Network technicians need a simplex single-mode fibre patch cord to link a distribution panel with FC/APC adapters to a transceiver or panel with LC/UPC ports. They change it whole, from the aisle, with the rack running, bare-handed and among neighbouring cords. No end may snag when a cord is drawn back through a bundle, and no loose part may drop into the rack. The polished tips must reach the user clean and unharmed, and each end must show its polish by the usual colour.

We expect to sell 500,000 a year. This is a middle-priced product: cost matters on every part, but not at the expense of optical loss.

| Need | Target or limit |
|---|---|
| FC/APC face | IEC 61754-13: ferrule 2.5 mm, projecting 3.9–4.1; nose 5.97; key 1.97–2.02; M8 × 0.75 coupling; 8° end face |
| LC/UPC face | IEC 61754-20: frame 4.42–4.52 mm square; catch 8.5–8.7 behind the nose; ports 6.25 apart |
| Contact force between mated tips | FC 8–12 N; LC 5–6 N |
| Insertion loss | 0.3 dB at most |
| Return loss | FC over 60 dB; LC over 50 dB |
| Cable pull, none of it through the glass | FC 100 N; LC 50 N |
| Side load where the cable is anchored | 20 N, each plug |
| LC release | catch drops 1.25 mm or more; 10 N at most |
| Plug length, from tip to where the cable is free | 55 mm at most |
| FC plug diameter | 12 mm at most |
| Reach, tip to tip | 1.2 m or more |
| Mass with tip protection | 25 g at most |
| Service | −20 to +65 °C; 1,000 matings; rigid plastics in the rack V-0 |

# The design

**What the glass may feel**

Two loads meet in each plug. The tips must press together with a few newtons, and the cable may be pulled with up to 100 N. The glass may carry the first but never the second, so I separate the two paths.

A ferrule fixed in its plug is the cheapest layout. But a zirconia rod 2.5 mm thick and 10.5 long has a stiffness of about 200,000 × 4.9 / 10.5 = 93,000 N/mm, so each micrometre of misfit is worth some 90 N. The ferrules therefore float on springs, with 1 mm of travel against the 0.5 mm that an adapter uses.

The FC spring is 0.5 mm stainless wire, 4.1 outside, with 4 active coils, 7.7 long free and 5 fitted. Its rate is 70,000 × 0.5⁴ / (8 × 3.6³ × 4) = 2.93 N/mm, which gives 3.2 × 2.93 = 9.4 N when mated. The LC spring is 0.35 wire, 2.4 outside, with 7 active coils, 6.9 free and 4.9 fitted. At 2.177 N/mm it gives 2.5 × 2.177 = 5.4 N. At full travel they are 4.0 and 3.9 long, clear of their solid lengths of about 3.0 and 3.15.

For the pull, bonding the jacket to the plug would be simple. The jacket is 2.6 over 1.8, or 2.8 mm², and 100 N would put 36 MPa into soft PVC, which tears it. The aramid yarn has to take the load. I spread it over a grooved post in each plug and crimp a brass sleeve on it. The FC sleeve also closes lightly on the jacket, whose bore stays 1.56 there, so the 0.9 buffer can slide back with its ferrule.

**Keeping an 8° face true to its key**

The slanted face must not turn. The FC ferrule is pressed into a brass holder with a hexagon 3.66 across flats, which slides in a hexagon of 3.73 in the front body. Four plated faces at 3 µm leave 0.058 of play, and the press fits take up a little of that, so at nominal sizes the holder can turn by about 1.6° either way. That tilts the slant by 8° × sin 1.6° = 0.22°.

A ferrule bought with its slant would have to be clocked to the key at pressing. I buy it square and grind the slant in the closed plug, in a fixture that holds the key. Nothing before that needs aligning, and only the play remains.

The key could be milled on the front body. I put it on a separate ring instead, so the body needs only turning and broaching, and the 1.99 mm key is milled on a short, stiff piece. The ring is pressed on and sits against the body's flange. Coupling force then runs from nut to washer to flange to ring to adapter, and doesn't load the press fit.

The nut slides 3 mm between a washer behind that flange and a collar on the rear body, so it can't be lost. Its 10.8 mm knurl is as large as I want between neighbours. The rear body screws into the front body over 5 mm of M5 × 0.5 with thread lock, because a nut backed hard against the collar could otherwise undo it.

**A latch among neighbours**

The LC port fixes the frame and the catch. The latch is a cantilever moulded on the housing, rooted near the nose, with a neck about 0.5 thick. Left bare, its free end points toward the cable and would hook other cords as this one is pulled out. So a second arm, the trigger, springs forward from the rear body and covers it. Pressing the trigger lowers the ears from 5.05 to 3.55 above the axis.

The housing must open at the back to take the ferrule and spring. The rear body plugs into it with a tongue 5.15 long, and two barbs snap into side windows. The housing's floor is slit 1 × 5 mm so the side walls can spread by the 0.3 the barbs need.

A crimp post moulded with the rear body would save a piece. At its first groove it is 2.7 over 1.7. With 20 N at the far end of the sleeve, 5.7 mm away, it sees 114 / 1.63 = 70 MPa, about what polyamide can bear at all, and plastic would creep under the crimp. Brass takes it easily. The rear body is moulded over the post, whose stem runs through the seam and stiffens the tongue.

For housing and rear body I weigh PEI against V-0 polyamide 6. PEI recovers better from bending, but it costs more and flows less easily, and my walls go down to 0.35, in the tongue round the spring. I take the polyamide for now; whether its arms set too far in 1,000 matings stays open.

**Boots, caps and colours**

The green FC boot has a lip that snaps over a bead on the rear body. The LC boot is at most 5.8 across as moulded, for ports 6.25 apart, and is stretched over a shrink tube on the crimp. Crossed slots let it bend, then close to limit the bend. Both are flame-retardant TPE. The LC housing is blue. Each tip gets a push-on cap; the LC cap stops on the ferrule's cone, so nothing touches the polish.

**Half a million a year**

- The front body, key ring, nut, holder, barrel and LC post are turned from free-cutting brass C360. All but the post are nickel-plated. The nut starts as bar drawn with its knurl, the barrel as hexagon bar.
- The FC rear body is die-cast zinc with a turned thread. Turned from bar, about two thirds would be swarf. Its bore narrows from 2.4 at both ends to 2.0 in the middle, so two core pins can draw.
- The washer is stamped. The FC sleeve is deep-drawn, because it has two diameters; the LC sleeve is cut from tube. Both are ductile C260, tinned.
- The plastics are injection-moulded. The LC arms lie in the parting plane, and slides form the bores.
- Ferrules, cable, PTFE guide tubes and shrink tube are bought.
- No part is priced yet; quotes are needed before release.

**Order of assembly**

Ferrules go into holder and barrel, and guide tubes onto their tails. Then both plugs are closed. Boots, shrink tube and sleeves are threaded on the cable, and its ends are stripped. Epoxy and fibre go in through the guide tubes, which run to the ends of the posts, so the fibre can't stray among the springs. After curing come the crimps, the shrink tube and the boots, then polishing, measuring and capping.

**Check against the brief**

- FC face: met as drawn; projection 4.0, nose 5.97, key 1.99 before plating, M8 × 0.75, slant 8°.
- LC face: met as drawn; frame 4.47, catch 8.6, widest part 5.8 as moulded, or about 5.9 with the boot stretched on, for the 6.25 pitch. Polyamide swells with moisture, so the frame must also be measured conditioned.
- Contact force: 9.4 and 5.4 N nominal. The LC band is narrow and force goes with the fourth power of wire size, so the spread is to be tested.
- Insertion and return loss: to be tested on every cord.
- FC pull, 100 N: the most stressed section, at the post's first groove, has about 7 mm² and sees 14 MPa. The grip of the crimp is to be tested.
- LC pull, 50 N: the barbs bear on about 0.94 mm², so 53 MPa, and the latch neck sees about 30 MPa of direct compression, with some bending on top. This is the tightest load path. Warm, damp polyamide yields below 53 MPa, so the barbs and their windows must be made wider and the neck's bending worked out; then to be tested, also at 65 °C.
- Side load, FC: met. 20 N at the sleeve's far end gives 304 / 7.34 = 41.4 MPa at the rear body's thread relief and about as much at the post's first groove. Even doubled for the notches, that is under half of the 200 MPa or so at which die-cast zinc yields.
- Side load, LC: the post sees 70 MPa at its first yarn groove, which brass bears. At the seam its stem would see about 290 MPa if the tongue gave it no help. How much the tongue takes must be worked out first; if too little, the stem needs a thicker wall. That it holds there, and that the barbs stay engaged, is to be tested.
- LC release: the drop is met, at 1.5 mm. The force, by estimate about 3 N, is to be tested.
- Plug length: met; 44.2 and 49.6 mm.
- FC diameter: met; 10.8 mm.
- Reach: met. 2.5 turns of 150 mm are 1.18 m, and leads and plugs make it about 1.38 m.
- Mass: met; 20 g, of which the plugs and caps are 13.
- Temperature and 1,000 matings: to be tested, once the trigger's neck or plastic is settled as below.
- V-0: the polyamide is a V-0 grade; its rating at 0.35 mm is to be tested.
- Handling: the colours are met, and the nut is captive. The caps have no tether and can drop, so for them the need for no loose parts is missed. Before release each must be tied to its cord, in a way that doesn't snag. Snagging is to be tested in a bundle, and a shipping trial must show that the capped tips arrive clean and unharmed.

Two more weak spots stay open. The trigger's root is strained by an estimated 4.8% at its stop and may take a set. That is more than polyamide 6 is usually allowed in repeated bending, so the neck must be lengthened, or PEI shown to bear it. The housing's side walls are strained hard, though only once, when the barbs snap in; that strain must be worked out before the mould is cut. Nothing seals against water; the caps only keep dust off.

design.py (build123d, millimetres) builds the pieces and their assembly, and ends with product, the parts list, where each made piece names the folder of its shop programs. Its other words: bodies: what moves as one, the first standing still; joins: how the copies of a body hold; joints: a tree, each at 0 in the pose drawn; holds_by: the pair that keeps a setting, or hand, or load; flexible: thin and springy; stops: copies that meet at the end of a range; followers: pushed along until they touch; springs: their two ends; cables: drawn only; order: each copy with the way it comes from, and how far; show: about six seconds of the product at work; stands: false if it is held, hung or bolted down; mounted: what a wall, door or bench holds; set: formed after fitting; beside: lies by the product; part_of: the larger machine; limbs: a latch, tab or flap that bends as part of its piece; yearly: how many are made in a year; spec: the ratings, loads, sizes and flows of such a product; tools: tool points with their payload; tolerances: datums, sizes and fits that matter, by piece.

FILE: design.py
"""Simplex single-mode patch cord, FC/APC to LC/UPC.

Each piece lies about its own z axis, with its front at z = 0 and the cable toward +z.
A size that ends in _Z is a place in its plug, measured back from the plug's nose.
"""
from math import cos, radians, sin, sqrt, tan

from build123d import *


EDGE, LEAD = 0.2, 0.3  # broken edges, and lead-ins of fits
DRAFT = 0.5  # degrees on core pins
STROKE, MATED = 1, 0.5  # a ferrule's whole travel, and its travel in an adapter
SEAT_GRIP, CLOSE, BROACHED = 0.015, 0.01, 0.005  # how tight the ferrules sit, and how closely milled and broached keying faces are held

# Cable
CABLE_D = 2.6
COIL_R, COIL_ANGLE, LAY_R, LAY_HEIGHT, LEAD_L = 75, 900, 1.55, 1.8, 15  # the coil, the lay of its strands, the straight leads
JACKET_BORE, BUFFER_D, FIBRE_D, YARN_T, FLARE_L = 1.8, 0.9, 0.125, 0.08, 1.2
TUBE_BORE, TUBE_WALL, TUBE_L, TUBE_GRIP = 1.2, 0.1, 16.5, 0.01  # the guide tubes run out to the ends of the crimp posts
NIPPLE_D, NIPPLE_L, NIPPLE_TIP_D, GLUE_BORE = 1.35, 1.4, 1.15, 1  # the coned nipples that hold them
RIB_PITCH, RIB_GROOVE, RIB_DEPTH, RIB_START, DENT_FLANK = 1.3, 0.6, 0.15, 0.8, 0.2  # grooves of the crimp posts, and the crimps' dents in them
CRIMP, BOOT_BORE = 0.06, CABLE_D + 0.1  # how much the sleeves squeeze the cable, and the least bore that slides along it

# FC face to IEC 61754-13: ferrule, nose, key and M8 x 0.75 coupling thread
FC_FERRULE_D, FC_FERRULE_L, FC_FERRULE_Z, FC_TIP_D, FC_TIP_L, APC_ANGLE = 2.5, 10.5, -4, 1.5, 0.8, 8
FC_NOSE_D, FC_NOSE_L, FC_RECESS_D, FC_RECESS_L = 5.97, 3.9, 4.5, 3.5
KEY_W, KEY_Z = 1.99, 2  # the narrow key of APC plugs, 1.97 to 2.02 when plated, for a slot of 2.03 to 2.08
NUT_THREAD, NUT_PITCH, NUT_THREAD_L = 8, 0.75, 4.5

# FC front body, key ring and washer
FC_BODY_D, FC_BODY_L, FC_FLANGE_D, FC_FLANGE_Z, FC_FLANGE_L = 6, 18.6, 7.1, 7.9, 1
FC_HOLE_D, FC_PILOT_D, FC_HEX, FC_HEX_L = 2.7, 3.8, 3.73, 2.5  # the hexagon ends short of the spring
UNDERCUT_D, UNDERCUT_L = 4.4, 0.8  # the broach runs out here, clear of the holder's stop
BODY_THREAD, BODY_PITCH, BODY_THREAD_L = 5, 0.5, 6.9
RING_BORE, RING_SEAT_D, WASHER_BORE, WASHER_T = 6, 6.02, 6.1, 0.3
WASHER_Z = FC_FLANGE_Z + FC_FLANGE_L

# FC ferrule holder and spring
FC_HOLDER_Z, FC_HOLDER_HEX, FC_HOLDER_HEX_L, FC_TAIL_D = 4.3, 3.66, 2.7, 2.9  # the hexagon still slides once plated, with ferrule and key ring pressed home
FC_SPRING = dict(wire=0.5, outer=4.1, active_coils=4, free_length=7.7, fitted_length=5)
FC_SEAT_D, FC_SEAT_L = FC_FERRULE_D - SEAT_GRIP, FC_FERRULE_Z + FC_FERRULE_L - FC_HOLDER_Z
FC_TAIL_END = FC_HOLDER_HEX_L + FC_SPRING["fitted_length"] - STROKE
FC_SPRING_Z = FC_HOLDER_Z + FC_HOLDER_HEX_L

# FC nut
NUT_Z, NUT_L, NUT_FRONT_D, NUT_FRONT_L, NUT_STEP_L = 3.7, 15.4, 9, 3.4, 0.5
KNURL_D, KNURL_TEETH, KNURL_DEPTH = 10.8, 30, 0.3
NUT_BORE, NUT_CORE_D, SKIRT_D, NUT_FLOAT = 6.1, 7.3, 9.5, 3
NUT_SHOULDER = WASHER_Z + WASHER_T + NUT_FLOAT - NUT_Z
SKIRT_FLOOR = FC_BODY_L - NUT_Z

# FC rear body and crimp sleeve
RELIEF_D, RELIEF_L, COLLAR_D, COLLAR_L, COLLAR_FLATS = 4.3, 1.3, 7.6, 1.2, 7
NECK_D, NECK_L, BEAD_D, BEAD_L = 5.4, 1.5, 6.2, 1.2
FC_POST_D, FC_POST_L, FC_WAIST_D, FC_MOUTH_D = 4, 5, 2, 2.4
SLEEVE_WALL, FC_SLEEVE_L = 0.3, 10
JACKET_WAIST = [(CABLE_D, 7), (2.5, 7.3), (2.5, 9.2), (CABLE_D, 9.5)]  # a light crimp, in which the buffer still slides
FC_REAR_Z = FC_SPRING_Z + FC_SPRING["fitted_length"]
FC_BOOT_Z = FC_BODY_L + EDGE
FC_POST_Z = FC_BODY_L + COLLAR_L + NECK_L + BEAD_L
SPIGOT_L, FC_REAR_L = FC_BODY_L - FC_REAR_Z, FC_POST_Z + FC_POST_L - FC_REAR_Z

# FC boot and cap; contours are (diameter, z)
FC_BOOT_D, FC_BOOT_L, FC_BOOT_STRAIGHT, FC_BOOT_TAIL_D, FC_BOOT_TAIL_L, FC_BOOT_BLEND = 9.3, 21.4, 7.7, 3.7, 3, 15
LIP_D, LIP_FROM, LIP_TO = NECK_D - 0.2, COLLAR_L - EDGE, COLLAR_L - EDGE + NECK_L  # the lip behind the collar
FC_BOOT_ROOM = [(COLLAR_D + EDGE, 0), (COLLAR_D + EDGE, LIP_FROM), (LIP_D, LIP_FROM), (LIP_D, LIP_TO), (BEAD_D, LIP_TO), (BEAD_D, LIP_TO + LEAD),
                (NECK_D, LIP_TO + BEAD_L), (5.1, 9), (3.5, 14), (BOOT_BORE, 17), (BOOT_BORE, FC_BOOT_L)]
FC_CAP_D, FC_CAP_L, FC_CAP_HEAD_D, FC_CAP_HEAD_L = 3.7, 8.7, 4, 1.8
FC_CAP_BORE, FC_CAP_FLOOR = 2.25, 1

# LC face to IEC 61754-20: ferrule, frame, recess, rib, ears and lever
LC_FERRULE_D, LC_FERRULE_L, LC_FERRULE_Z, LC_FERRULE_FREE, LC_TIP_D, LC_TIP_L = 1.249, 6.4, -1.8, 4.95, 0.75, 0.4
FRAME, FRAME_R, LC_RECESS_D, LC_RECESS_L = 4.47, 0.4, 3.1, 3.4
RIB_W, RIB_H, RIB_Z, EAR_W, EAR_H, CATCH_Z, LEVER_W = 3.3, 3.4, 1.4, 4.3, 5.05, 8.6, 2.3

# LC housing; the outlines of the arms are (height above the axis, z, blend radius)
# The latch bends in an even neck that points at the foot of its catch, so that a pull doesn't lift it.
# Pressed, it lies flat on the frame with its ears 3.6 above the axis; a port's ledges lie at about 4.2
HOUSING_L, WINDOW_W, WINDOW_Z, WINDOW_L = 11.2, 1.8, 7.8, 1.7
LATCH_ROOT_Z, EAR_START, CATCH_FOOT, ROOT_R = 2.7, (4.2, 6.4), (3.7, CATCH_Z), 0.2
LATCH_ARM = [(FRAME / 2, RIB_Z), (RIB_H, RIB_Z, EDGE), (RIB_H, 3.4, 5), EAR_START, (4.6, CATCH_Z), CATCH_FOOT, (3.2, 4.8, 5), (2.8, LATCH_ROOT_Z, 0.3), (FRAME / 2, LATCH_ROOT_Z)]
LATCH_EAR = [EAR_START, (4.85, 8), (EAR_H, CATCH_Z), (4.2, CATCH_Z), (3.9, 6.8)]
LATCH_LEVER = [EAR_START, (4.8, 7.3), (EAR_H, CATCH_Z), (6.1, 12.6), (7, 12.6, 0.5), (7, 13.8, 0.5), (5.5, 13.8, 0.4), CATCH_FOOT]
LATCH_PIVOT, LATCH_SWING = (3.3, 4.4), 19.5
LC_HOLE_D, LC_HEX, LC_HEX_END, SOCKET_H, SOCKET_W, SOCKET_R = 2.2, 2.75, 6, 3.25, 3.5, 0.4
HOLLOW_W, HOLLOW_DEPTH = 2.4, 0.2  # roof and floor of the socket bow into these hollows while the barbs pass
SLIT_W, SLIT_L = 1, 5  # the socket's floor is slit from the seam, so that its side walls can spread
GATE_Z, GATE_L, GATE_DEPTH = 3.7, 1.4, 0.15  # the gate lies sunk under the face that slides in the port

# LC barrel and spring
LC_BARREL_HEX, LC_BARREL_HEX_L, LC_CONE_D, LC_CONE_ANGLE, LC_TAIL_D, LC_TAIL_END = 2.6, 2, 1.8, 30, 1.62, 4.4
LC_SPRING = dict(wire=0.35, outer=2.4, active_coils=7, free_length=6.9, fitted_length=4.9)
LC_BARREL_Z, LC_SEAT_D, LC_SEAT_L = LC_FERRULE_Z + LC_FERRULE_FREE, LC_FERRULE_D - SEAT_GRIP, LC_FERRULE_L - LC_FERRULE_FREE
LC_PILOT_D, LC_PILOT_L = 1.2, LC_SEAT_L + 0.4  # room for shavings and epoxy behind the ferrule, which is pressed in to a gauge
LC_SPRING_Z = LC_BARREL_Z + LC_BARREL_HEX_L
POCKET_Z = LC_SPRING_Z + LC_SPRING["fitted_length"]

# LC rear body; its own z = 0 is at the seam, whose gap lets the barbs snap in
# The trigger presses the knob with its pad, then with its belly, whose slope is too gentle to wedge.
# Its neck is as thin as will fill, and runs on behind the belly to spread the bend
SEAM, REAR_L, REAR_NECK_L, GRIP_H, GRIP_R = 0.1, 8.1, 2.1, 5.5, 0.5
TRIGGER = [(FRAME / 2, 7), (GRIP_H / 2, 7), (GRIP_H / 2, 7.8, ROOT_R), (5.9, 4.85, 0.3), (5, 4.5, 0.3), (5.5, 3.8, 1), (7, 2.9, 2), (7.4, 1.2),
           (7.9, 1.2, EDGE), (7.8, 3.4, 1), (6.9, 4.5, 1), (6, 5.35, 2), (3.05, REAR_L), (FRAME / 2, REAR_L)]
TRIGGER_PIVOT, TRIGGER_SWING = (3.1, 7.8), 25.5
TRIGGER_W, TRIGGER_HEAD_Z = 3.3, 4.5  # the head is no wider than the lever, and follows it into the port's slot
TONGUE_PLAY, BARB_W, BARB_H, BARB_L, POCKET_D = 0.05, 1.7, 0.3, 1.5, 2.5
CROWN_AXIS = 3.2  # half the long axis of the ellipse that crowns the barbs
TONGUE_H, TONGUE_W = SOCKET_H - TONGUE_PLAY, SOCKET_W - TONGUE_PLAY
CHANNEL_W, CHANNEL_L = LEVER_W + 2 * EDGE, 1.4  # room in the grip for the lever's heel
LC_REAR_Z = HOUSING_L + SEAM
TONGUE_L = LC_REAR_Z - LC_SPRING_Z - STROKE  # its end stops the barrel

# LC crimp post, sleeve and shrink tube
LC_POST_D, LC_POST_L, LC_POST_BORE, LC_STEM_D, LC_STEM_L = 3, 4.7, 1.7, 2.4, 4  # the stem stiffens the tongue across the seam, and seats the spring
LC_SLEEVE_L, SHRINK_WALL, SHRINK_L, SHRINK_GRIP = 6.5, 0.25, 14, 0.09
LC_SLEEVE_BORE = LC_POST_D + 2 * YARN_T - CRIMP
LC_SLEEVE_D = LC_SLEEVE_BORE + 2 * SLEEVE_WALL
LC_BOOT_Z = LC_REAR_Z + REAR_L
LC_POST_IN = LC_BOOT_Z - POCKET_Z

# LC boot and cap
LC_BOOT_D, LC_BOOT_TAIL_D, LC_BOOT_L = 5.8, 4.2, 28.4
SLOT_W, SLOT_WEB, SLOT_FIRST, SLOT_PITCH, SLOT_STAGGER = 0.4, 1, 17.3, 4.6, 1.6
BOOT_SEAT, BOOT_RING = 3.9, 3.6  # the boot is stretched on the shrink tube, and its ring lies in the crimp's first dent
LC_BOOT_ROOM = [(BOOT_SEAT + 2 * EDGE, 0), (BOOT_SEAT, 0.5), (BOOT_SEAT, RIB_START), (BOOT_RING, RIB_START + RIB_GROOVE / 2), (BOOT_SEAT, RIB_START + RIB_GROOVE),
                (BOOT_SEAT, LC_SLEEVE_L + LEAD), (3.15, LC_SLEEVE_L + FLARE_L), (3.05, SHRINK_L), (CABLE_D + EDGE, LC_BOOT_L)]
LC_CAP_D, LC_CAP_L, LC_CAP_HEAD_D, LC_CAP_HEAD_L = 2.4, 4.4, 3.2, 0.9
LC_CAP_BORE, LC_CAP_FLOOR = 1.3, 0.7
CAP_GRIP_D, CAP_RIB_R, CAP_RIB_L = 1.17, 0.2, 1.2  # three crush ribs grip the ferrule
CAP_RELIEF_D, CAP_RELIEF_L = 1, 0.5  # its rim stops on the ferrule's cone, so that nothing touches the polished tip

# Where the noses of the plugs and the caps lie, from the middle of the coil
FC_AT, LC_AT = Vector(-76, 96.5, KNURL_D / 2), Vector(COIL_R, 100, LC_BOOT_D / 2)
FC_CAP_AT, LC_CAP_AT = Vector(-69.5, 111.5, FC_CAP_HEAD_D / 2), Vector(67.5, 108, LC_CAP_HEAD_D / 2)


def section(*corners):
    """Half section of a round piece, from (diameter, z) corners."""
    with BuildSketch(Plane.XZ) as sketch:
        Polygon(*[(d / 2, z) for d, z in corners], align=None)
    return sketch.sketch


def full(*contour):
    """Half section from the axis out to a contour."""
    return section((0, contour[0][1]), *contour, (0, contour[-1][1]))


def sleeve(bore, wall):
    """Half section of an even wall round a contour."""
    return section(*bore, *[(d + 2 * wall, z) for d, z in bore[::-1]])


def arm(corners):
    """Side outline of an LC arm, which stands toward -x."""
    with BuildSketch(Plane.XZ) as sketch:
        Polygon(*[(-h, z) for h, z, *_ in corners], align=None)
        for h, z, radius in [corner for corner in corners if len(corner) == 3]:
            fillet(sketch.vertices().sort_by_distance((-h, z))[0], radius)
    return sketch.sketch


def ribs(d, start=0, flank=0):
    """Contour of a crimp post's three grooves or, with a flank, of what is crimped into them."""
    root, starts = d - 2 * RIB_DEPTH, [start + RIB_START + RIB_PITCH * i for i in range(3)]
    return [corner for z in starts for corner in ((d, z), (root, z + flank), (root, z + RIB_GROOVE - flank), (d, z + RIB_GROOVE))]


def dented(d, start, end):
    return [(d, start), *ribs(d, flank=DENT_FLANK), (d, end)]


def across_corners(flats):
    return flats / cos(radians(30))


def on_cone(d):
    """How far behind the LC barrel's face its cone reaches that diameter."""
    return (d - LC_CONE_D) / 2 / tan(radians(LC_CONE_ANGLE))


def make_fc_ferrule():  # the polished domes of both ferrules are drawn flat
    """Bought with a square end; the slant is ground in the finished plug, in a fixture that holds it by the key."""
    with BuildPart() as part:
        revolve(section((FIBRE_D, -EDGE), (FC_TIP_D, -EDGE), (FC_FERRULE_D, FC_TIP_L), (FC_FERRULE_D, FC_FERRULE_L), (FIBRE_D, FC_FERRULE_L)), Axis.Z)
        chamfer(part.faces().sort_by(Axis.Z)[-1].outer_wire().edges(), EDGE)
        split(bisect_by=Plane.XY.rotated((0, APC_ANGLE, 0)))
    return part.part


def make_lc_ferrule():
    with BuildPart() as part:
        revolve(section((FIBRE_D, 0), (LC_TIP_D, 0), (LC_FERRULE_D, LC_TIP_L), (LC_FERRULE_D, LC_FERRULE_L), (FIBRE_D, LC_FERRULE_L)), Axis.Z)
        chamfer(part.faces().sort_by(Axis.Z)[-1].outer_wire().edges(), EDGE)
    return part.part


def ferrule_carrier(nose, flats, flange_l, tail_d, tail_end, seat):
    """A hexagon flange with the ferrule's seat, the tail that guides the spring, and the nipple for the guide tube."""
    end = tail_end + NIPPLE_L
    nipple = [(NIPPLE_D, tail_end), (NIPPLE_D, end - LEAD), (NIPPLE_TIP_D, end)]
    with BuildPart() as part:
        revolve(full(*nose, (across_corners(flats), flange_l), (tail_d, flange_l), (tail_d, tail_end), *nipple), Axis.Z)
        revolve(full(*seat, (GLUE_BORE, seat[-1][1]), (GLUE_BORE, end)), Axis.Z, mode=Mode.SUBTRACT)
        with BuildSketch():
            RegularPolygon(flats / 2, 6, major_radius=False)
        extrude(amount=end, mode=Mode.INTERSECT)
    return part.part


def make_fc_holder():
    nose = [(FC_HOLDER_HEX - EDGE, 0), (across_corners(FC_HOLDER_HEX), LEAD)]
    seat = [(FC_SEAT_D + 2 * EDGE, 0), (FC_SEAT_D, LEAD), (FC_SEAT_D, FC_SEAT_L)]
    return ferrule_carrier(nose, FC_HOLDER_HEX, FC_HOLDER_HEX_L, FC_TAIL_D, FC_TAIL_END, seat)


def make_lc_barrel():
    corners = across_corners(LC_BARREL_HEX)
    nose = [(LC_CONE_D, 0), (corners, on_cone(corners))]
    seat = [(LC_SEAT_D + EDGE, 0), (LC_SEAT_D, EDGE / 2), (LC_SEAT_D, LC_SEAT_L), (LC_PILOT_D, LC_SEAT_L), (LC_PILOT_D, LC_PILOT_L)]
    return ferrule_carrier(nose, LC_BARREL_HEX, LC_BARREL_HEX_L, LC_TAIL_D, LC_TAIL_END, seat)


def ring(outer, bore, length):
    with BuildPart() as part:
        with BuildSketch():
            Circle(outer / 2)
            Circle(bore / 2, mode=Mode.SUBTRACT)
        extrude(amount=length)
    return part.part


def make_fc_spring():
    return ring(FC_SPRING["outer"], FC_SPRING["outer"] - 2 * FC_SPRING["wire"], FC_SPRING["fitted_length"])


def make_lc_spring():
    return ring(LC_SPRING["outer"], LC_SPRING["outer"] - 2 * LC_SPRING["wire"], LC_SPRING["fitted_length"])


def make_guide_tube():
    """As it sits, stretched over the nipple."""
    stretched = NIPPLE_D - TUBE_GRIP
    with BuildPart() as part:
        revolve(sleeve([(stretched, 0), (stretched, NIPPLE_L - LEAD), (TUBE_BORE, NIPPLE_L), (TUBE_BORE, TUBE_L)], TUBE_WALL), Axis.Z)
    return part.part


def make_fc_washer():
    return ring(FC_FLANGE_D, WASHER_BORE, WASHER_T)


def make_lc_crimp_sleeve():
    """As crimped: dented, with the yarn, into the post's grooves."""
    with BuildPart() as part:
        revolve(sleeve(dented(LC_SLEEVE_BORE, 0, LC_SLEEVE_L), SLEEVE_WALL), Axis.Z)
    return part.part


def make_fc_front_body():
    core, thread_end = BODY_THREAD - BODY_PITCH, FC_BODY_L - BODY_THREAD_L
    hex_start, hex_end = FC_HOLDER_Z + UNDERCUT_L, FC_HOLDER_Z + FC_HEX_L
    with BuildPart() as part:
        revolve(full((FC_NOSE_D - 2 * LEAD, 0), (FC_NOSE_D, LEAD), (FC_NOSE_D, FC_NOSE_L), (RING_SEAT_D, FC_NOSE_L + LEAD), (RING_SEAT_D, FC_FLANGE_Z),
                     (FC_FLANGE_D, FC_FLANGE_Z), (FC_FLANGE_D, WASHER_Z), (FC_BODY_D, WASHER_Z), (FC_BODY_D, FC_BODY_L - LEAD), (FC_BODY_D - EDGE, FC_BODY_L)), Axis.Z)
        # recess for the adapter's sleeve, ferrule hole, undercut, pilot of the hexagon, spring room and countersunk thread
        revolve(full((FC_RECESS_D, 0), (FC_RECESS_D, FC_RECESS_L), (FC_HOLE_D, FC_RECESS_L), (FC_HOLE_D, FC_HOLDER_Z),
                     (UNDERCUT_D, FC_HOLDER_Z), (UNDERCUT_D, hex_start), (FC_PILOT_D, hex_start), (FC_PILOT_D, hex_end), (core, hex_end), (core, thread_end),
                     (BODY_THREAD, thread_end), (BODY_THREAD, FC_BODY_L - EDGE / 2), (BODY_THREAD + EDGE, FC_BODY_L)), Axis.Z, mode=Mode.SUBTRACT)
        with BuildSketch(Plane.XY.offset(FC_HOLDER_Z)):
            RegularPolygon(FC_HEX / 2, 6, major_radius=False)
        extrude(amount=FC_HEX_L, mode=Mode.SUBTRACT)
    return part.part


def make_fc_key_ring():
    with BuildPart() as part:
        add(ring(FC_FLANGE_D, RING_BORE, FC_FLANGE_Z - KEY_Z))
        chamfer(part.faces().sort_by(Axis.Z)[-1].inner_wires()[0].edges(), EDGE)
        with BuildSketch():
            Circle(FC_FLANGE_D)
            Rectangle(KEY_W, FC_FLANGE_D, align=(Align.CENTER, Align.MIN), mode=Mode.SUBTRACT)
        extrude(amount=FC_NOSE_L - KEY_Z, mode=Mode.SUBTRACT)
        chamfer(part.faces().sort_by(Axis.Z)[0].edges().filter_by(Axis.Y), EDGE)  # leads the key into its slot
    return part.part

def make_fc_nut():
    with BuildPart() as part:
        revolve(full((NUT_FRONT_D - 2 * EDGE, 0), (NUT_FRONT_D, EDGE), (NUT_FRONT_D, NUT_FRONT_L), (KNURL_D, NUT_FRONT_L + NUT_STEP_L), (KNURL_D, NUT_L)), Axis.Z)
        # countersunk coupling thread, room for the body's flange, running bore, and the skirt over the boot
        revolve(full((NUT_THREAD + EDGE, 0), (NUT_THREAD, EDGE / 2), (NUT_THREAD, NUT_THREAD_L), (NUT_CORE_D, NUT_THREAD_L), (NUT_CORE_D, NUT_SHOULDER),
                     (NUT_BORE, NUT_SHOULDER), (NUT_BORE, SKIRT_FLOOR), (SKIRT_D, SKIRT_FLOOR), (SKIRT_D, NUT_L)), Axis.Z, mode=Mode.SUBTRACT)
        with BuildSketch():  # straight knurl
            with PolarLocations(KNURL_D / 2, KNURL_TEETH):
                RegularPolygon(KNURL_DEPTH, 4)
        extrude(amount=NUT_L, mode=Mode.SUBTRACT)
    return part.part


def make_fc_rear_body():
    relief, neck, post = SPIGOT_L - RELIEF_L, SPIGOT_L + COLLAR_L, FC_REAR_L - FC_POST_L
    spigot = [(BODY_THREAD - 2 * LEAD, 0), (BODY_THREAD, LEAD), (BODY_THREAD, relief), (RELIEF_D, relief), (RELIEF_D, SPIGOT_L)]
    boot_seat = [(NECK_D, neck), (NECK_D, neck + NECK_L), (BEAD_D, neck + NECK_L), (BEAD_D, neck + NECK_L + LEAD), (NECK_D, post)]
    crimp_post = [(FC_POST_D, post), *ribs(FC_POST_D, post), (FC_POST_D, FC_REAR_L - LEAD), (FC_POST_D - LEAD, FC_REAR_L)]
    with BuildPart() as part:
        revolve(full(*spigot, (COLLAR_D, SPIGOT_L), (COLLAR_D, neck), *boot_seat, *crimp_post), Axis.Z)
        revolve(full((FC_MOUTH_D, 0), (FC_WAIST_D, FC_REAR_L / 2), (FC_MOUTH_D, FC_REAR_L)), Axis.Z, mode=Mode.SUBTRACT)
        with BuildSketch():  # flats for the assembly driver
            Rectangle(2 * COLLAR_D, COLLAR_FLATS)
        extrude(amount=FC_REAR_L, mode=Mode.INTERSECT)
    return part.part


def make_fc_crimp_sleeve():
    """As crimped: the wide step dents the yarn into the post's grooves, and the narrow one is closed lightly on the jacket."""
    cable = [*dented(FC_POST_D + 2 * YARN_T, 0, FC_POST_L), (CABLE_D, FC_POST_L + FLARE_L), *JACKET_WAIST, (CABLE_D, FC_SLEEVE_L)]
    with BuildPart() as part:
        revolve(sleeve([(d - CRIMP, z) for d, z in cable], SLEEVE_WALL), Axis.Z)
    return part.part


def make_fc_boot():
    tail = FC_BOOT_L - FC_BOOT_TAIL_L
    with BuildPart() as part:
        with BuildSketch(Plane.XZ) as outline:
            Polygon((0, 0), (FC_BOOT_D / 2, 0), (FC_BOOT_D / 2, FC_BOOT_STRAIGHT), (FC_BOOT_TAIL_D / 2 + EDGE, tail), (FC_BOOT_TAIL_D / 2, FC_BOOT_L), (0, FC_BOOT_L), align=None)
            fillet(outline.vertices().filter_by_position(Axis.Y, FC_BOOT_STRAIGHT, tail), FC_BOOT_BLEND)
        revolve(axis=Axis.Z)
        revolve(full(*FC_BOOT_ROOM), Axis.Z, mode=Mode.SUBTRACT)
    return part.part


def cap(d, length, head_d, head_l, bore, floor, relief=()):
    """A closed tube with a head; the bore for the ferrule narrows toward its floor."""
    taper = 2 * (length - floor) * tan(radians(DRAFT))
    with BuildPart() as part:
        revolve(full((head_d, 0), (head_d, head_l), (d + taper, head_l), (d, length)), Axis.Z)
        fillet(part.faces().sort_by(Axis.Z)[0].edges(), LEAD)
        revolve(full(*relief, (bore, floor), (bore + taper, length - EDGE), (bore + taper + EDGE, length)), Axis.Z, mode=Mode.SUBTRACT)
    return part.part


def make_fc_cap():
    return cap(FC_CAP_D, FC_CAP_L, FC_CAP_HEAD_D, FC_CAP_HEAD_L, FC_CAP_BORE, FC_CAP_FLOOR)


def make_lc_cap():
    rim = LC_CAP_FLOOR + CAP_RELIEF_L
    shell = cap(LC_CAP_D, LC_CAP_L, LC_CAP_HEAD_D, LC_CAP_HEAD_L, LC_CAP_BORE, rim, [(CAP_RELIEF_D, LC_CAP_FLOOR), (CAP_RELIEF_D, rim)])
    with BuildPart() as part:
        add(shell)
        with BuildSketch(Plane.XY.offset(rim)):
            with PolarLocations(CAP_GRIP_D / 2 + CAP_RIB_R, 3):
                Circle(CAP_RIB_R)
        extrude(amount=CAP_RIB_L)
    return part.part


def make_lc_housing():
    seat = LC_BARREL_Z + on_cone(LC_HEX)
    with BuildPart() as part:
        with BuildSketch():
            RectangleRounded(FRAME, FRAME, FRAME_R)
        extrude(amount=HOUSING_L)
        chamfer(part.faces().sort_by(Axis.Z)[0].edges(), EDGE)
        # recess for the adapter's sleeve, and the cone that stops the barrel
        revolve(full((LC_RECESS_D, 0), (LC_RECESS_D, LC_RECESS_L), (LC_HOLE_D, LC_RECESS_L), (LC_HOLE_D, LC_BARREL_Z + on_cone(LC_HOLE_D)), (LC_HEX, seat)), Axis.Z, mode=Mode.SUBTRACT)
        with BuildSketch(Plane.XY.offset(seat)):
            RegularPolygon(LC_HEX / 2, 6, major_radius=False)
        extrude(amount=LC_HEX_END - seat, mode=Mode.SUBTRACT)
        with BuildSketch(Plane.XY.offset(LC_HEX_END)):  # the socket for the tongue
            RectangleRounded(SOCKET_H, SOCKET_W, SOCKET_R)
        extrude(amount=HOUSING_L - LC_HEX_END, mode=Mode.SUBTRACT)
        chamfer(part.faces().sort_by(Axis.Z)[-1].inner_wires()[0].edges(), EDGE / 2)
        with BuildSketch(Plane.XY.offset(WINDOW_Z)):
            Ellipse(SOCKET_H / 2 + HOLLOW_DEPTH, HOLLOW_W)
            Rectangle(FRAME, HOLLOW_W, mode=Mode.INTERSECT)
        extrude(amount=HOUSING_L - WINDOW_Z, mode=Mode.SUBTRACT)
        with BuildSketch(Plane.YZ):
            with Locations((0, HOUSING_L)):
                SlotOverall(2 * SLIT_L, SLIT_W, rotation=90)
        extrude(amount=FRAME, mode=Mode.SUBTRACT)
        with Locations((0, 0, WINDOW_Z + WINDOW_L / 2)):
            Box(WINDOW_W, FRAME, WINDOW_L, mode=Mode.SUBTRACT)
        with Locations((FRAME / 2, 0, GATE_Z)):
            Box(2 * GATE_DEPTH, FRAME, GATE_L, mode=Mode.SUBTRACT)
        extrude(arm(LATCH_ARM), RIB_W / 2, both=True)
        fillet(part.edges().sort_by_distance((-FRAME / 2, 0, LATCH_ROOT_Z))[0], ROOT_R)
        extrude(arm(LATCH_EAR), EAR_W / 2, both=True)
        extrude(arm(LATCH_LEVER), LEVER_W / 2, both=True)
    return part.part


def make_lc_crimp_post():
    end = LC_POST_IN + LC_POST_L
    with BuildPart() as part:  # three grooves key it in the rear body, three hold the yarn
        revolve(section((LC_POST_BORE, 0), (LC_STEM_D, 0), (LC_STEM_D, LC_STEM_L), (LC_POST_D, LC_STEM_L), *ribs(LC_POST_D, LC_STEM_L), *ribs(LC_POST_D, LC_POST_IN),
                        (LC_POST_D, end - EDGE), (LC_POST_D - 2 * EDGE, end), (LC_POST_BORE, end)), Axis.Z)
    return part.part


def make_lc_rear_body():
    catch, crest, floor = WINDOW_Z + WINDOW_L - LC_REAR_Z, SOCKET_W / 2 + BARB_H, POCKET_Z - LC_REAR_Z
    post = make_lc_crimp_post()
    with BuildPart() as part:
        extrude(arm(TRIGGER), TRIGGER_W / 2, both=True)
        with GridLocations(0, LEVER_W + TRIGGER_W, 1, 2):  # the trigger's narrow head
            Box(4 * GRIP_H, TRIGGER_W, 2 * TRIGGER_HEAD_Z, mode=Mode.SUBTRACT)
        with BuildSketch():
            RectangleRounded(FRAME, FRAME, FRAME_R)
        extrude(amount=REAR_NECK_L)
        with BuildSketch(Plane.XY.offset(REAR_NECK_L)):
            RectangleRounded(GRIP_H, FRAME, GRIP_R)
        extrude(amount=REAR_L - REAR_NECK_L)
        with Locations((-FRAME / 2, 0, REAR_NECK_L)):
            Box(GRIP_H - FRAME, CHANNEL_W, CHANNEL_L, align=(Align.MAX, Align.CENTER, Align.MIN), mode=Mode.SUBTRACT)
        with BuildSketch():
            RectangleRounded(TONGUE_H, TONGUE_W, SOCKET_R)
        extrude(amount=-TONGUE_L)
        fillet(part.faces().filter_by(Axis.Z).sort_by(Axis.Z)[1].inner_wires()[0].edges(), ROOT_R)
        with BuildSketch(Plane.YZ):  # two barbs for the housing's windows
            Polygon((0, catch), (0, catch - BARB_L), (TONGUE_W / 2, catch - BARB_L), (crest, catch - LEAD), (crest, catch), align=None)
            mirror(about=Plane.YZ)
        extrude(amount=BARB_W / 2, both=True)
        with BuildSketch(Plane.XY.offset(catch)):  # their crests follow the bow of the housing's walls
            Rectangle(BARB_W, FRAME)
            Ellipse(CROWN_AXIS, crest, mode=Mode.SUBTRACT)
        extrude(amount=-BARB_L, mode=Mode.SUBTRACT)
        revolve(full((POCKET_D, -TONGUE_L), (POCKET_D, floor), (LC_POST_BORE, floor), (LC_POST_BORE, REAR_L)), Axis.Z, mode=Mode.SUBTRACT)
        with Locations((0, 0, floor)):
            add(post, mode=Mode.SUBTRACT)
    return part.part


def make_shrink_tube():
    core = [*dented(LC_SLEEVE_D, 0, LC_SLEEVE_L), (CABLE_D, LC_SLEEVE_L + FLARE_L), (CABLE_D, SHRINK_L)]
    with BuildPart() as part:
        revolve(sleeve([(d - SHRINK_GRIP, z) for d, z in core], SHRINK_WALL), Axis.Z)
    return part.part


def make_lc_boot():
    with BuildPart() as part:
        revolve(section((LC_BOOT_TAIL_D, LC_BOOT_L), (LC_BOOT_D, 0), *LC_BOOT_ROOM), Axis.Z)
        for turn, first in ((0, SLOT_FIRST), (90, SLOT_FIRST + SLOT_STAGGER)):  # crossed pairs of slots
            with Locations(*[Location((0, 0, first + i * SLOT_PITCH), (0, 0, turn)) for i in range(2)]):
                with GridLocations(0, LC_BOOT_D + SLOT_WEB, 1, 2):
                    Box(LC_BOOT_D, LC_BOOT_D, SLOT_W, mode=Mode.SUBTRACT)
    return part.part


def cable_end(post_d, post_l, length, waist=()):
    """The stripped end of the cable inside a boot: its yarn spread over the crimp post, then the jacket."""
    yarn_d, jacket = post_d + 2 * YARN_T, post_l + FLARE_L
    narrowed = [(sqrt((d - CRIMP) ** 2 - CABLE_D ** 2 + JACKET_BORE ** 2), z) for d, z in waist[::-1]]  # the crimped jacket keeps its section
    with BuildPart() as part:
        revolve(section(*dented(yarn_d, LEAD, post_l), (CABLE_D, jacket), *waist, (CABLE_D, length),
                        (JACKET_BORE, length), *narrowed, (JACKET_BORE, jacket), *dented(post_d, LEAD, post_l)[::-1]), Axis.Z)
    return part.part


def make_fc_cable_end():
    return cable_end(FC_POST_D, FC_POST_L, FC_BOOT_Z + FC_BOOT_L - FC_POST_Z, JACKET_WAIST)


def make_lc_cable_end():
    return cable_end(LC_POST_D, LC_POST_L, LC_BOOT_L)


def lying(nose, z=0):
    """The place of a piece z behind a nose that points to +y."""
    return Location(nose, (90, 0, 0)) * Pos(0, 0, z)


def point(nose, z, height=0):
    """A point z behind a nose, and that high on the latch's side."""
    return list(nose + Vector(-height, -z, 0))


def hexagon_bands(flats, z, band):
    """The tolerance on each flat of an FC hexagon."""
    return [{"at": list(Vector(0.7, flats / 2, z).rotate(Axis.Z, angle)), "place": band} for angle in range(0, 360, 60)]


def coil(angle):
    """The cable's middle in the coil: the strands twist by a third of a turn in the near half, and sink to the floor in the far half."""
    lap, turn = divmod(angle, 360)
    twist = radians(120 * lap - 30 - 60 * cos(radians(min(turn, 180))))
    sink = 1.5 * sin(radians(max(turn, 180))) ** 4
    r = COIL_R + LAY_R * cos(twist)
    return Vector(-r * cos(radians(angle)), -r * sin(radians(angle)), CABLE_D / 2 + LAY_HEIGHT * (1 + sin(twist) - sink))


if __name__ == "__main__":
    guide_tube = make_guide_tube()
    assembly = Compound(children=[
        lying(FC_AT) * make_fc_front_body(),  # FC front body-1
        lying(FC_AT, KEY_Z) * make_fc_key_ring(),  # FC key ring-1
        lying(FC_AT, WASHER_Z) * make_fc_washer(),  # FC washer-1
        lying(FC_AT, NUT_Z) * make_fc_nut(),  # FC nut-1
        lying(FC_AT, FC_FERRULE_Z) * make_fc_ferrule(),  # FC ferrule-1
        lying(FC_AT, FC_HOLDER_Z) * make_fc_holder(),  # FC holder-1
        lying(FC_AT, FC_HOLDER_Z + FC_TAIL_END) * guide_tube,  # Guide tube-1
        lying(FC_AT, FC_SPRING_Z) * make_fc_spring(),  # FC spring-1
        lying(FC_AT, FC_REAR_Z) * make_fc_rear_body(),  # FC rear body-1
        lying(FC_AT, FC_POST_Z) * make_fc_cable_end(),  # FC cable end-1
        lying(FC_AT, FC_POST_Z) * make_fc_crimp_sleeve(),  # FC crimp sleeve-1
        lying(FC_AT, FC_BOOT_Z) * make_fc_boot(),  # FC boot-1
        lying(FC_CAP_AT) * make_fc_cap(),  # FC cap-1
        lying(LC_AT) * make_lc_housing(),  # LC housing-1
        lying(LC_AT, LC_FERRULE_Z) * make_lc_ferrule(),  # LC ferrule-1
        lying(LC_AT, LC_BARREL_Z) * make_lc_barrel(),  # LC barrel-1
        lying(LC_AT, LC_BARREL_Z + LC_TAIL_END) * guide_tube,  # Guide tube-2
        lying(LC_AT, LC_SPRING_Z) * make_lc_spring(),  # LC spring-1
        lying(LC_AT, LC_REAR_Z) * make_lc_rear_body(),  # LC rear body-1
        lying(LC_AT, POCKET_Z) * make_lc_crimp_post(),  # LC crimp post-1
        lying(LC_AT, LC_BOOT_Z) * make_lc_cable_end(),  # LC cable end-1
        lying(LC_AT, LC_BOOT_Z) * make_lc_crimp_sleeve(),  # LC crimp sleeve-1
        lying(LC_AT, LC_BOOT_Z) * make_shrink_tube(),  # Shrink tube-1
        lying(LC_AT, LC_BOOT_Z) * make_lc_boot(),  # LC boot-1
        lying(LC_CAP_AT) * make_lc_cap(),  # LC cap-1
    ])

FRONT, BACK, UP = [0, 1, 0], [0, -1, 0], [0, 0, 1]
YELLOW, BLUE = "#f7c21a plastic", "#3388b4 plastic"
LC_PLASTIC = "PA6 V0"
route = [["cord", point(FC_AT, FC_BOOT_Z + FC_BOOT_L), BACK], ["cord", [FC_AT.X, LEAD_L, CABLE_D / 2], BACK],
         *[["cord", list(coil(a)), list((coil(a + 1) - coil(a - 1)).normalized())] for a in range(15, COIL_ANGLE, 15)],
         ["cord", list(coil(COIL_ANGLE)), FRONT], ["cord", [LC_AT.X, LEAD_L, CABLE_D / 2], FRONT], ["cord", point(LC_AT, LC_BOOT_Z + LC_BOOT_L), FRONT]]
fc_bond, lc_bond = ["FC tip", point(FC_AT, FC_HOLDER_Z + FC_SEAT_L), BACK], ["LC tip", point(LC_AT, LC_BARREL_Z + LC_SEAT_L), FRONT]

product = {
    "name": "Simplex fibre patch cord, FC/APC to LC/UPC",
    "yearly": 500000,
    "pieces": {
        "FC front body": {"folder": "fc_front_body", "material": "brass C360", "finish": "nickel",
                          "threads": [{"male": False, "d": BODY_THREAD, "pitch": BODY_PITCH, "from": [0, 0, FC_BODY_L], "to": [0, 0, FC_BODY_L - BODY_THREAD_L]}]},
        "FC key ring": {"folder": "fc_key_ring", "material": "brass C360", "finish": "nickel"},
        "FC washer": {"folder": "fc_washer", "material": "stainless steel 304", "finish": "stainless steel"},
        "FC nut": {"folder": "fc_nut", "material": "brass C360", "finish": "nickel",
                   "threads": [{"male": False, "d": NUT_THREAD, "pitch": NUT_PITCH, "from": [0, 0, 0], "to": [0, 0, NUT_THREAD_L]}]},
        "FC holder": {"folder": "fc_holder", "material": "brass C360", "finish": "nickel"},
        "FC spring": {"folder": "fc_spring", "material": "stainless steel 304", "finish": "stainless steel"},
        "FC rear body": {"folder": "fc_rear_body", "material": "zinc", "finish": "nickel",
                         "threads": [{"male": True, "d": BODY_THREAD, "pitch": BODY_PITCH, "from": [0, 0, 0], "to": [0, 0, SPIGOT_L - RELIEF_L]}]},

        "FC crimp sleeve": {"folder": "fc_crimp_sleeve", "material": "brass C260", "finish": "tin", "set": True},
        "FC boot": {"folder": "fc_boot", "material": "TPE", "finish": "#78c55b plastic"},  # the TPE is a flame-retardant grade
        "FC cap": {"folder": "fc_cap", "material": "TPE", "finish": "#f0f0f0 plastic"},
        "LC housing": {"folder": "lc_housing", "material": LC_PLASTIC, "finish": BLUE},
        "LC barrel": {"folder": "lc_barrel", "material": "brass C360", "finish": "nickel"},
        "LC spring": {"folder": "lc_spring", "material": "stainless steel 304", "finish": "stainless steel"},
        "LC rear body": {"folder": "lc_rear_body", "material": LC_PLASTIC, "finish": BLUE},
        "LC crimp post": {"folder": "lc_crimp_post", "material": "brass C360", "finish": "brass"},
        "LC crimp sleeve": {"folder": "lc_crimp_sleeve", "material": "brass C260", "finish": "tin", "set": True},
        "LC boot": {"folder": "lc_boot", "material": "TPE", "finish": "#e8e8e6 plastic"},
        "LC cap": {"folder": "lc_cap", "material": "PA6 V0", "finish": "#f2f2f2 plastic"},
        "FC ferrule": {"bought": "zirconia ferrule 2.5 x 10.5, conical tip for APC", "material": "ceramic", "finish": "white ceramic", "grams": 0.3},
        "LC ferrule": {"bought": "zirconia ferrule 1.25 x 6.4, UPC", "material": "ceramic", "finish": "white ceramic", "grams": 0.05},
        "Guide tube": {"bought": "PTFE tube 1.4 x 1.2, 16.5 long", "material": "PTFE", "finish": "white plastic", "grams": 0.015, "flexible": True},
        "Shrink tube": {"bought": "adhesive-lined thin-wall polyolefin heat-shrink tube 4.8 / 1.6, 14 long", "material": "LDPE", "finish": "white plastic", "grams": 0.03, "flexible": True},
        "FC cable end": {"bought": "simplex single-mode cable 2.6, G.652.D, aramid yarn, stripped for FC", "material": "PVC", "finish": YELLOW, "grams": 0.1, "flexible": True},
        "LC cable end": {"bought": "simplex single-mode cable 2.6, G.652.D, aramid yarn, stripped for LC", "material": "PVC", "finish": YELLOW, "grams": 0.15, "flexible": True},
    },
    # the two plugs move freely on their cable, and the washer lies loose but captive between flange and nut
    "bodies": {"cord": ["FC front body-1"], "nut": ["FC nut-1"], "FC tip": ["FC ferrule-1", "FC holder-1", "Guide tube-1"], "LC tip": ["LC ferrule-1", "LC barrel-1", "Guide tube-2"]},
    "joins": [
        ["FC ferrule-1", "FC holder-1", "press"], ["Guide tube-1", "FC holder-1", "press"], ["FC key ring-1", "FC front body-1", "press"],
        ["FC rear body-1", "FC front body-1", "glue"],  # thread lock, so that the nut can't undo the rear body
        ["FC crimp sleeve-1", "FC cable end-1", "crimp"], ["FC cable end-1", "FC rear body-1", "crimp"], ["FC boot-1", "FC rear body-1", "snap"],
        ["LC ferrule-1", "LC barrel-1", "press"], ["Guide tube-2", "LC barrel-1", "press"], ["LC housing-1", "LC rear body-1", "snap"],
        ["LC rear body-1", "LC crimp post-1", "overmould"], ["LC crimp sleeve-1", "LC cable end-1", "crimp"], ["LC cable end-1", "LC crimp post-1", "crimp"],
        ["Shrink tube-1", "LC crimp sleeve-1", "press"],  # shrunk by heat on sleeve and jacket, to both of which its lining bonds
        ["LC boot-1", "Shrink tube-1", "press"],
    ],
    "joints": [
        # the nut is loose until the adapter's thread draws it forward and holds it
        {"name": "nut", "type": "turn-slide", "on": "cord", "moves": "nut", "at": point(FC_AT, NUT_Z), "axis": FRONT, "range": [0, NUT_FLOAT], "holds_by": "hand"},
        {"name": "FC ferrule", "type": "slide", "on": "cord", "moves": "FC tip", "at": point(FC_AT, FC_HOLDER_Z), "axis": BACK, "range": [0, STROKE]},
        {"name": "LC ferrule", "type": "slide", "on": "cord", "moves": "LC tip", "at": point(LC_AT, LC_BARREL_Z), "axis": BACK, "range": [0, STROKE]},
    ],
    "limbs": [  # both arms bend along their thin necks, and not at one point, so the trigger's head really tilts by half as much again
        {"name": "latch", "of": "LC housing-1", "box": [[-8, -3, LATCH_PIVOT[1]], [-2.5, 3, 15]],
         "at": point(LC_AT, LATCH_PIVOT[1], LATCH_PIVOT[0]), "axis": UP, "range": [0, LATCH_SWING]},
        {"name": "trigger", "of": "LC rear body-1", "box": [[-9, -3, 0], [-TRIGGER_PIVOT[0], 3, 9]],
         "at": point(LC_AT, LC_REAR_Z + TRIGGER_PIVOT[1], TRIGGER_PIVOT[0]), "axis": [0, 0, -1], "range": [0, TRIGGER_SWING]},
    ],
    "followers": [{"joint": "latch", "between": ["latch", "trigger"], "toward": -1}],
    "stops": [
        {"joint": "nut.slide", "at": 0, "between": ["FC nut-1", "FC rear body-1"]}, {"joint": "nut.slide", "at": NUT_FLOAT, "between": ["FC nut-1", "FC washer-1"]},
        {"joint": "FC ferrule", "at": 0, "between": ["FC holder-1", "FC front body-1"]}, {"joint": "FC ferrule", "at": STROKE, "between": ["FC holder-1", "FC rear body-1"]},
        {"joint": "LC ferrule", "at": 0, "between": ["LC barrel-1", "LC housing-1"]}, {"joint": "LC ferrule", "at": STROKE, "between": ["LC barrel-1", "LC rear body-1"]},
        {"joint": "latch", "at": LATCH_SWING, "between": ["latch", "LC rear body-1"]},
    ],
    "springs": [
        {"copy": "FC spring-1", "from": ["FC tip", point(FC_AT, FC_SPRING_Z)], "to": ["cord", point(FC_AT, FC_REAR_Z)]},
        {"copy": "LC spring-1", "from": ["LC tip", point(LC_AT, LC_SPRING_Z)], "to": ["cord", point(LC_AT, POCKET_Z)]},
    ],
    "cables": [  # the jacket, the buffered fibre that slides in it, and the bare glass; the epoxy that bonds it in the ferrules is left out
        {"d": CABLE_D, "finish": YELLOW, "through": route},
        {"d": BUFFER_D, "finish": "white plastic", "through": [fc_bond, *route, lc_bond]},
        {"d": FIBRE_D, "finish": "clear", "through": [["FC tip", point(FC_AT, FC_FERRULE_Z), BACK], fc_bond]},
        {"d": FIBRE_D, "finish": "clear", "through": [lc_bond, ["LC tip", point(LC_AT, LC_FERRULE_Z), FRONT]]},
    ],
    # The plugs are closed first, and boots, shrink tube and sleeves are threaded on the cable. Epoxy and fibre go in through
    # the guide tubes; the tips are polished last, which sets the FC's slant true to its key
    "order": [
        {"group": "FC tip", "steps": [{"put": ["FC holder-1"]}, {"put": ["FC ferrule-1"], "from": FRONT, "travel": 5}, {"put": ["Guide tube-1"], "from": BACK, "travel": 5}]},
        {"group": "LC tip", "steps": [{"put": ["LC barrel-1"]}, {"put": ["LC ferrule-1"], "from": FRONT, "travel": 5}, {"put": ["Guide tube-2"], "from": BACK, "travel": 5}]},
        {"group": "FC plug", "steps": [
            {"put": ["FC front body-1"]},
            {"put": ["FC key ring-1"], "from": FRONT, "travel": 10},
            {"put": ["FC washer-1"], "from": BACK, "travel": 10},
            {"put": ["FC nut-1"], "from": BACK, "travel": 15},
            {"put": ["@FC tip"], "from": BACK, "travel": 25},
            {"put": ["FC spring-1"], "from": BACK, "travel": 25},
            {"put": ["FC rear body-1"], "from": BACK, "travel": 20},  # screwed in by its flats
            {"put": ["FC cable end-1"], "from": BACK, "travel": 10},
            {"put": ["FC crimp sleeve-1"], "from": BACK, "travel": 25},
            {"put": ["FC boot-1"], "from": BACK, "travel": 25}]},
        {"group": "LC plug", "steps": [
            {"put": ["LC crimp post-1"]},
            {"put": ["LC rear body-1"], "from": FRONT, "travel": 15},  # moulded over the post
            {"put": ["LC spring-1"], "from": FRONT, "travel": 10},
            {"put": ["@LC tip"], "from": FRONT, "travel": 25},
            {"put": ["LC housing-1"], "from": FRONT, "travel": 20},
            {"put": ["LC cable end-1"], "from": BACK, "travel": 10},
            {"put": ["LC crimp sleeve-1"], "from": BACK, "travel": 30},
            {"put": ["Shrink tube-1"], "from": BACK, "travel": 30},
            {"put": ["LC boot-1"], "from": BACK, "travel": 30}]},
        {"put": ["@FC plug"]},
        {"put": ["@LC plug"], "from": UP, "travel": 15},
        {"put": ["FC cap-1", "LC cap-1"], "from": UP, "travel": 15},
    ],
    "show": [
        {"move": {"nut.slide": NUT_FLOAT, "nut.turn": 360 * NUT_FLOAT / NUT_PITCH, "FC ferrule": MATED}, "seconds": 2},
        {"move": {"LC ferrule": MATED}, "seconds": 0.6},
        {"move": {"trigger": TRIGGER_SWING, "LC ferrule": 0}, "seconds": 1},
        {"move": {"trigger": 0}, "seconds": 0.8},
        {"move": {"nut.slide": 0, "nut.turn": 0, "FC ferrule": 0}, "seconds": 1.6},
    ],
    "stands": False,
    "mounted": ["FC front body-1", "LC housing-1"],
    "part_of": "fibre link between two panels",
    "beside": ["FC cap-1", "LC cap-1"],
    "tolerances": {  # the seats of the ferrules and of the key ring, and the key and hexagons that keep the slant from turning
        "FC holder": {"features": [{"at": [0, 0, 1], "d": FC_SEAT_D, "size": "H7"}, *hexagon_bands(FC_HOLDER_HEX, 1.5, CLOSE)]},
        "LC barrel": {"features": [{"at": [0, 0, 1], "d": LC_SEAT_D, "size": "H7"}]},
        "FC key ring": {"features": [{"at": [0, 0, 4], "d": RING_BORE, "size": "H7"}, *[{"at": [side * KEY_W / 2, 3.1, 1], "place": CLOSE} for side in (1, -1)]]},
        "FC front body": {"features": [{"at": [0, 0, 6], "d": RING_SEAT_D, "size": "h6"}, *hexagon_bands(FC_HEX, 6, BROACHED)]},
    },
    "spec": {
        "mates": [["LC housing-1", "LC plug"], ["FC nut-1", "M8x0.75"]],
        "swap": {"pull": BACK, "grip": "LC rear body-1", "release": "trigger", "tools": False},
        "loads": [{"on": "FC crimp sleeve-1", "newtons": 100, "way": BACK}, {"on": "LC crimp sleeve-1", "newtons": 50, "way": BACK},
                  {"on": "FC crimp sleeve-1", "newtons": 20, "way": UP}, {"on": "LC crimp sleeve-1", "newtons": 20, "way": UP}],
        "work": [{"drive": "trigger", "by": "finger", "out": "latch", "travel": LATCH_SWING - 1}],
        "celsius": [-20, 65],
        "grams": 20,  # the plugs and caps weigh 13, the coiled cable 7
    },
}
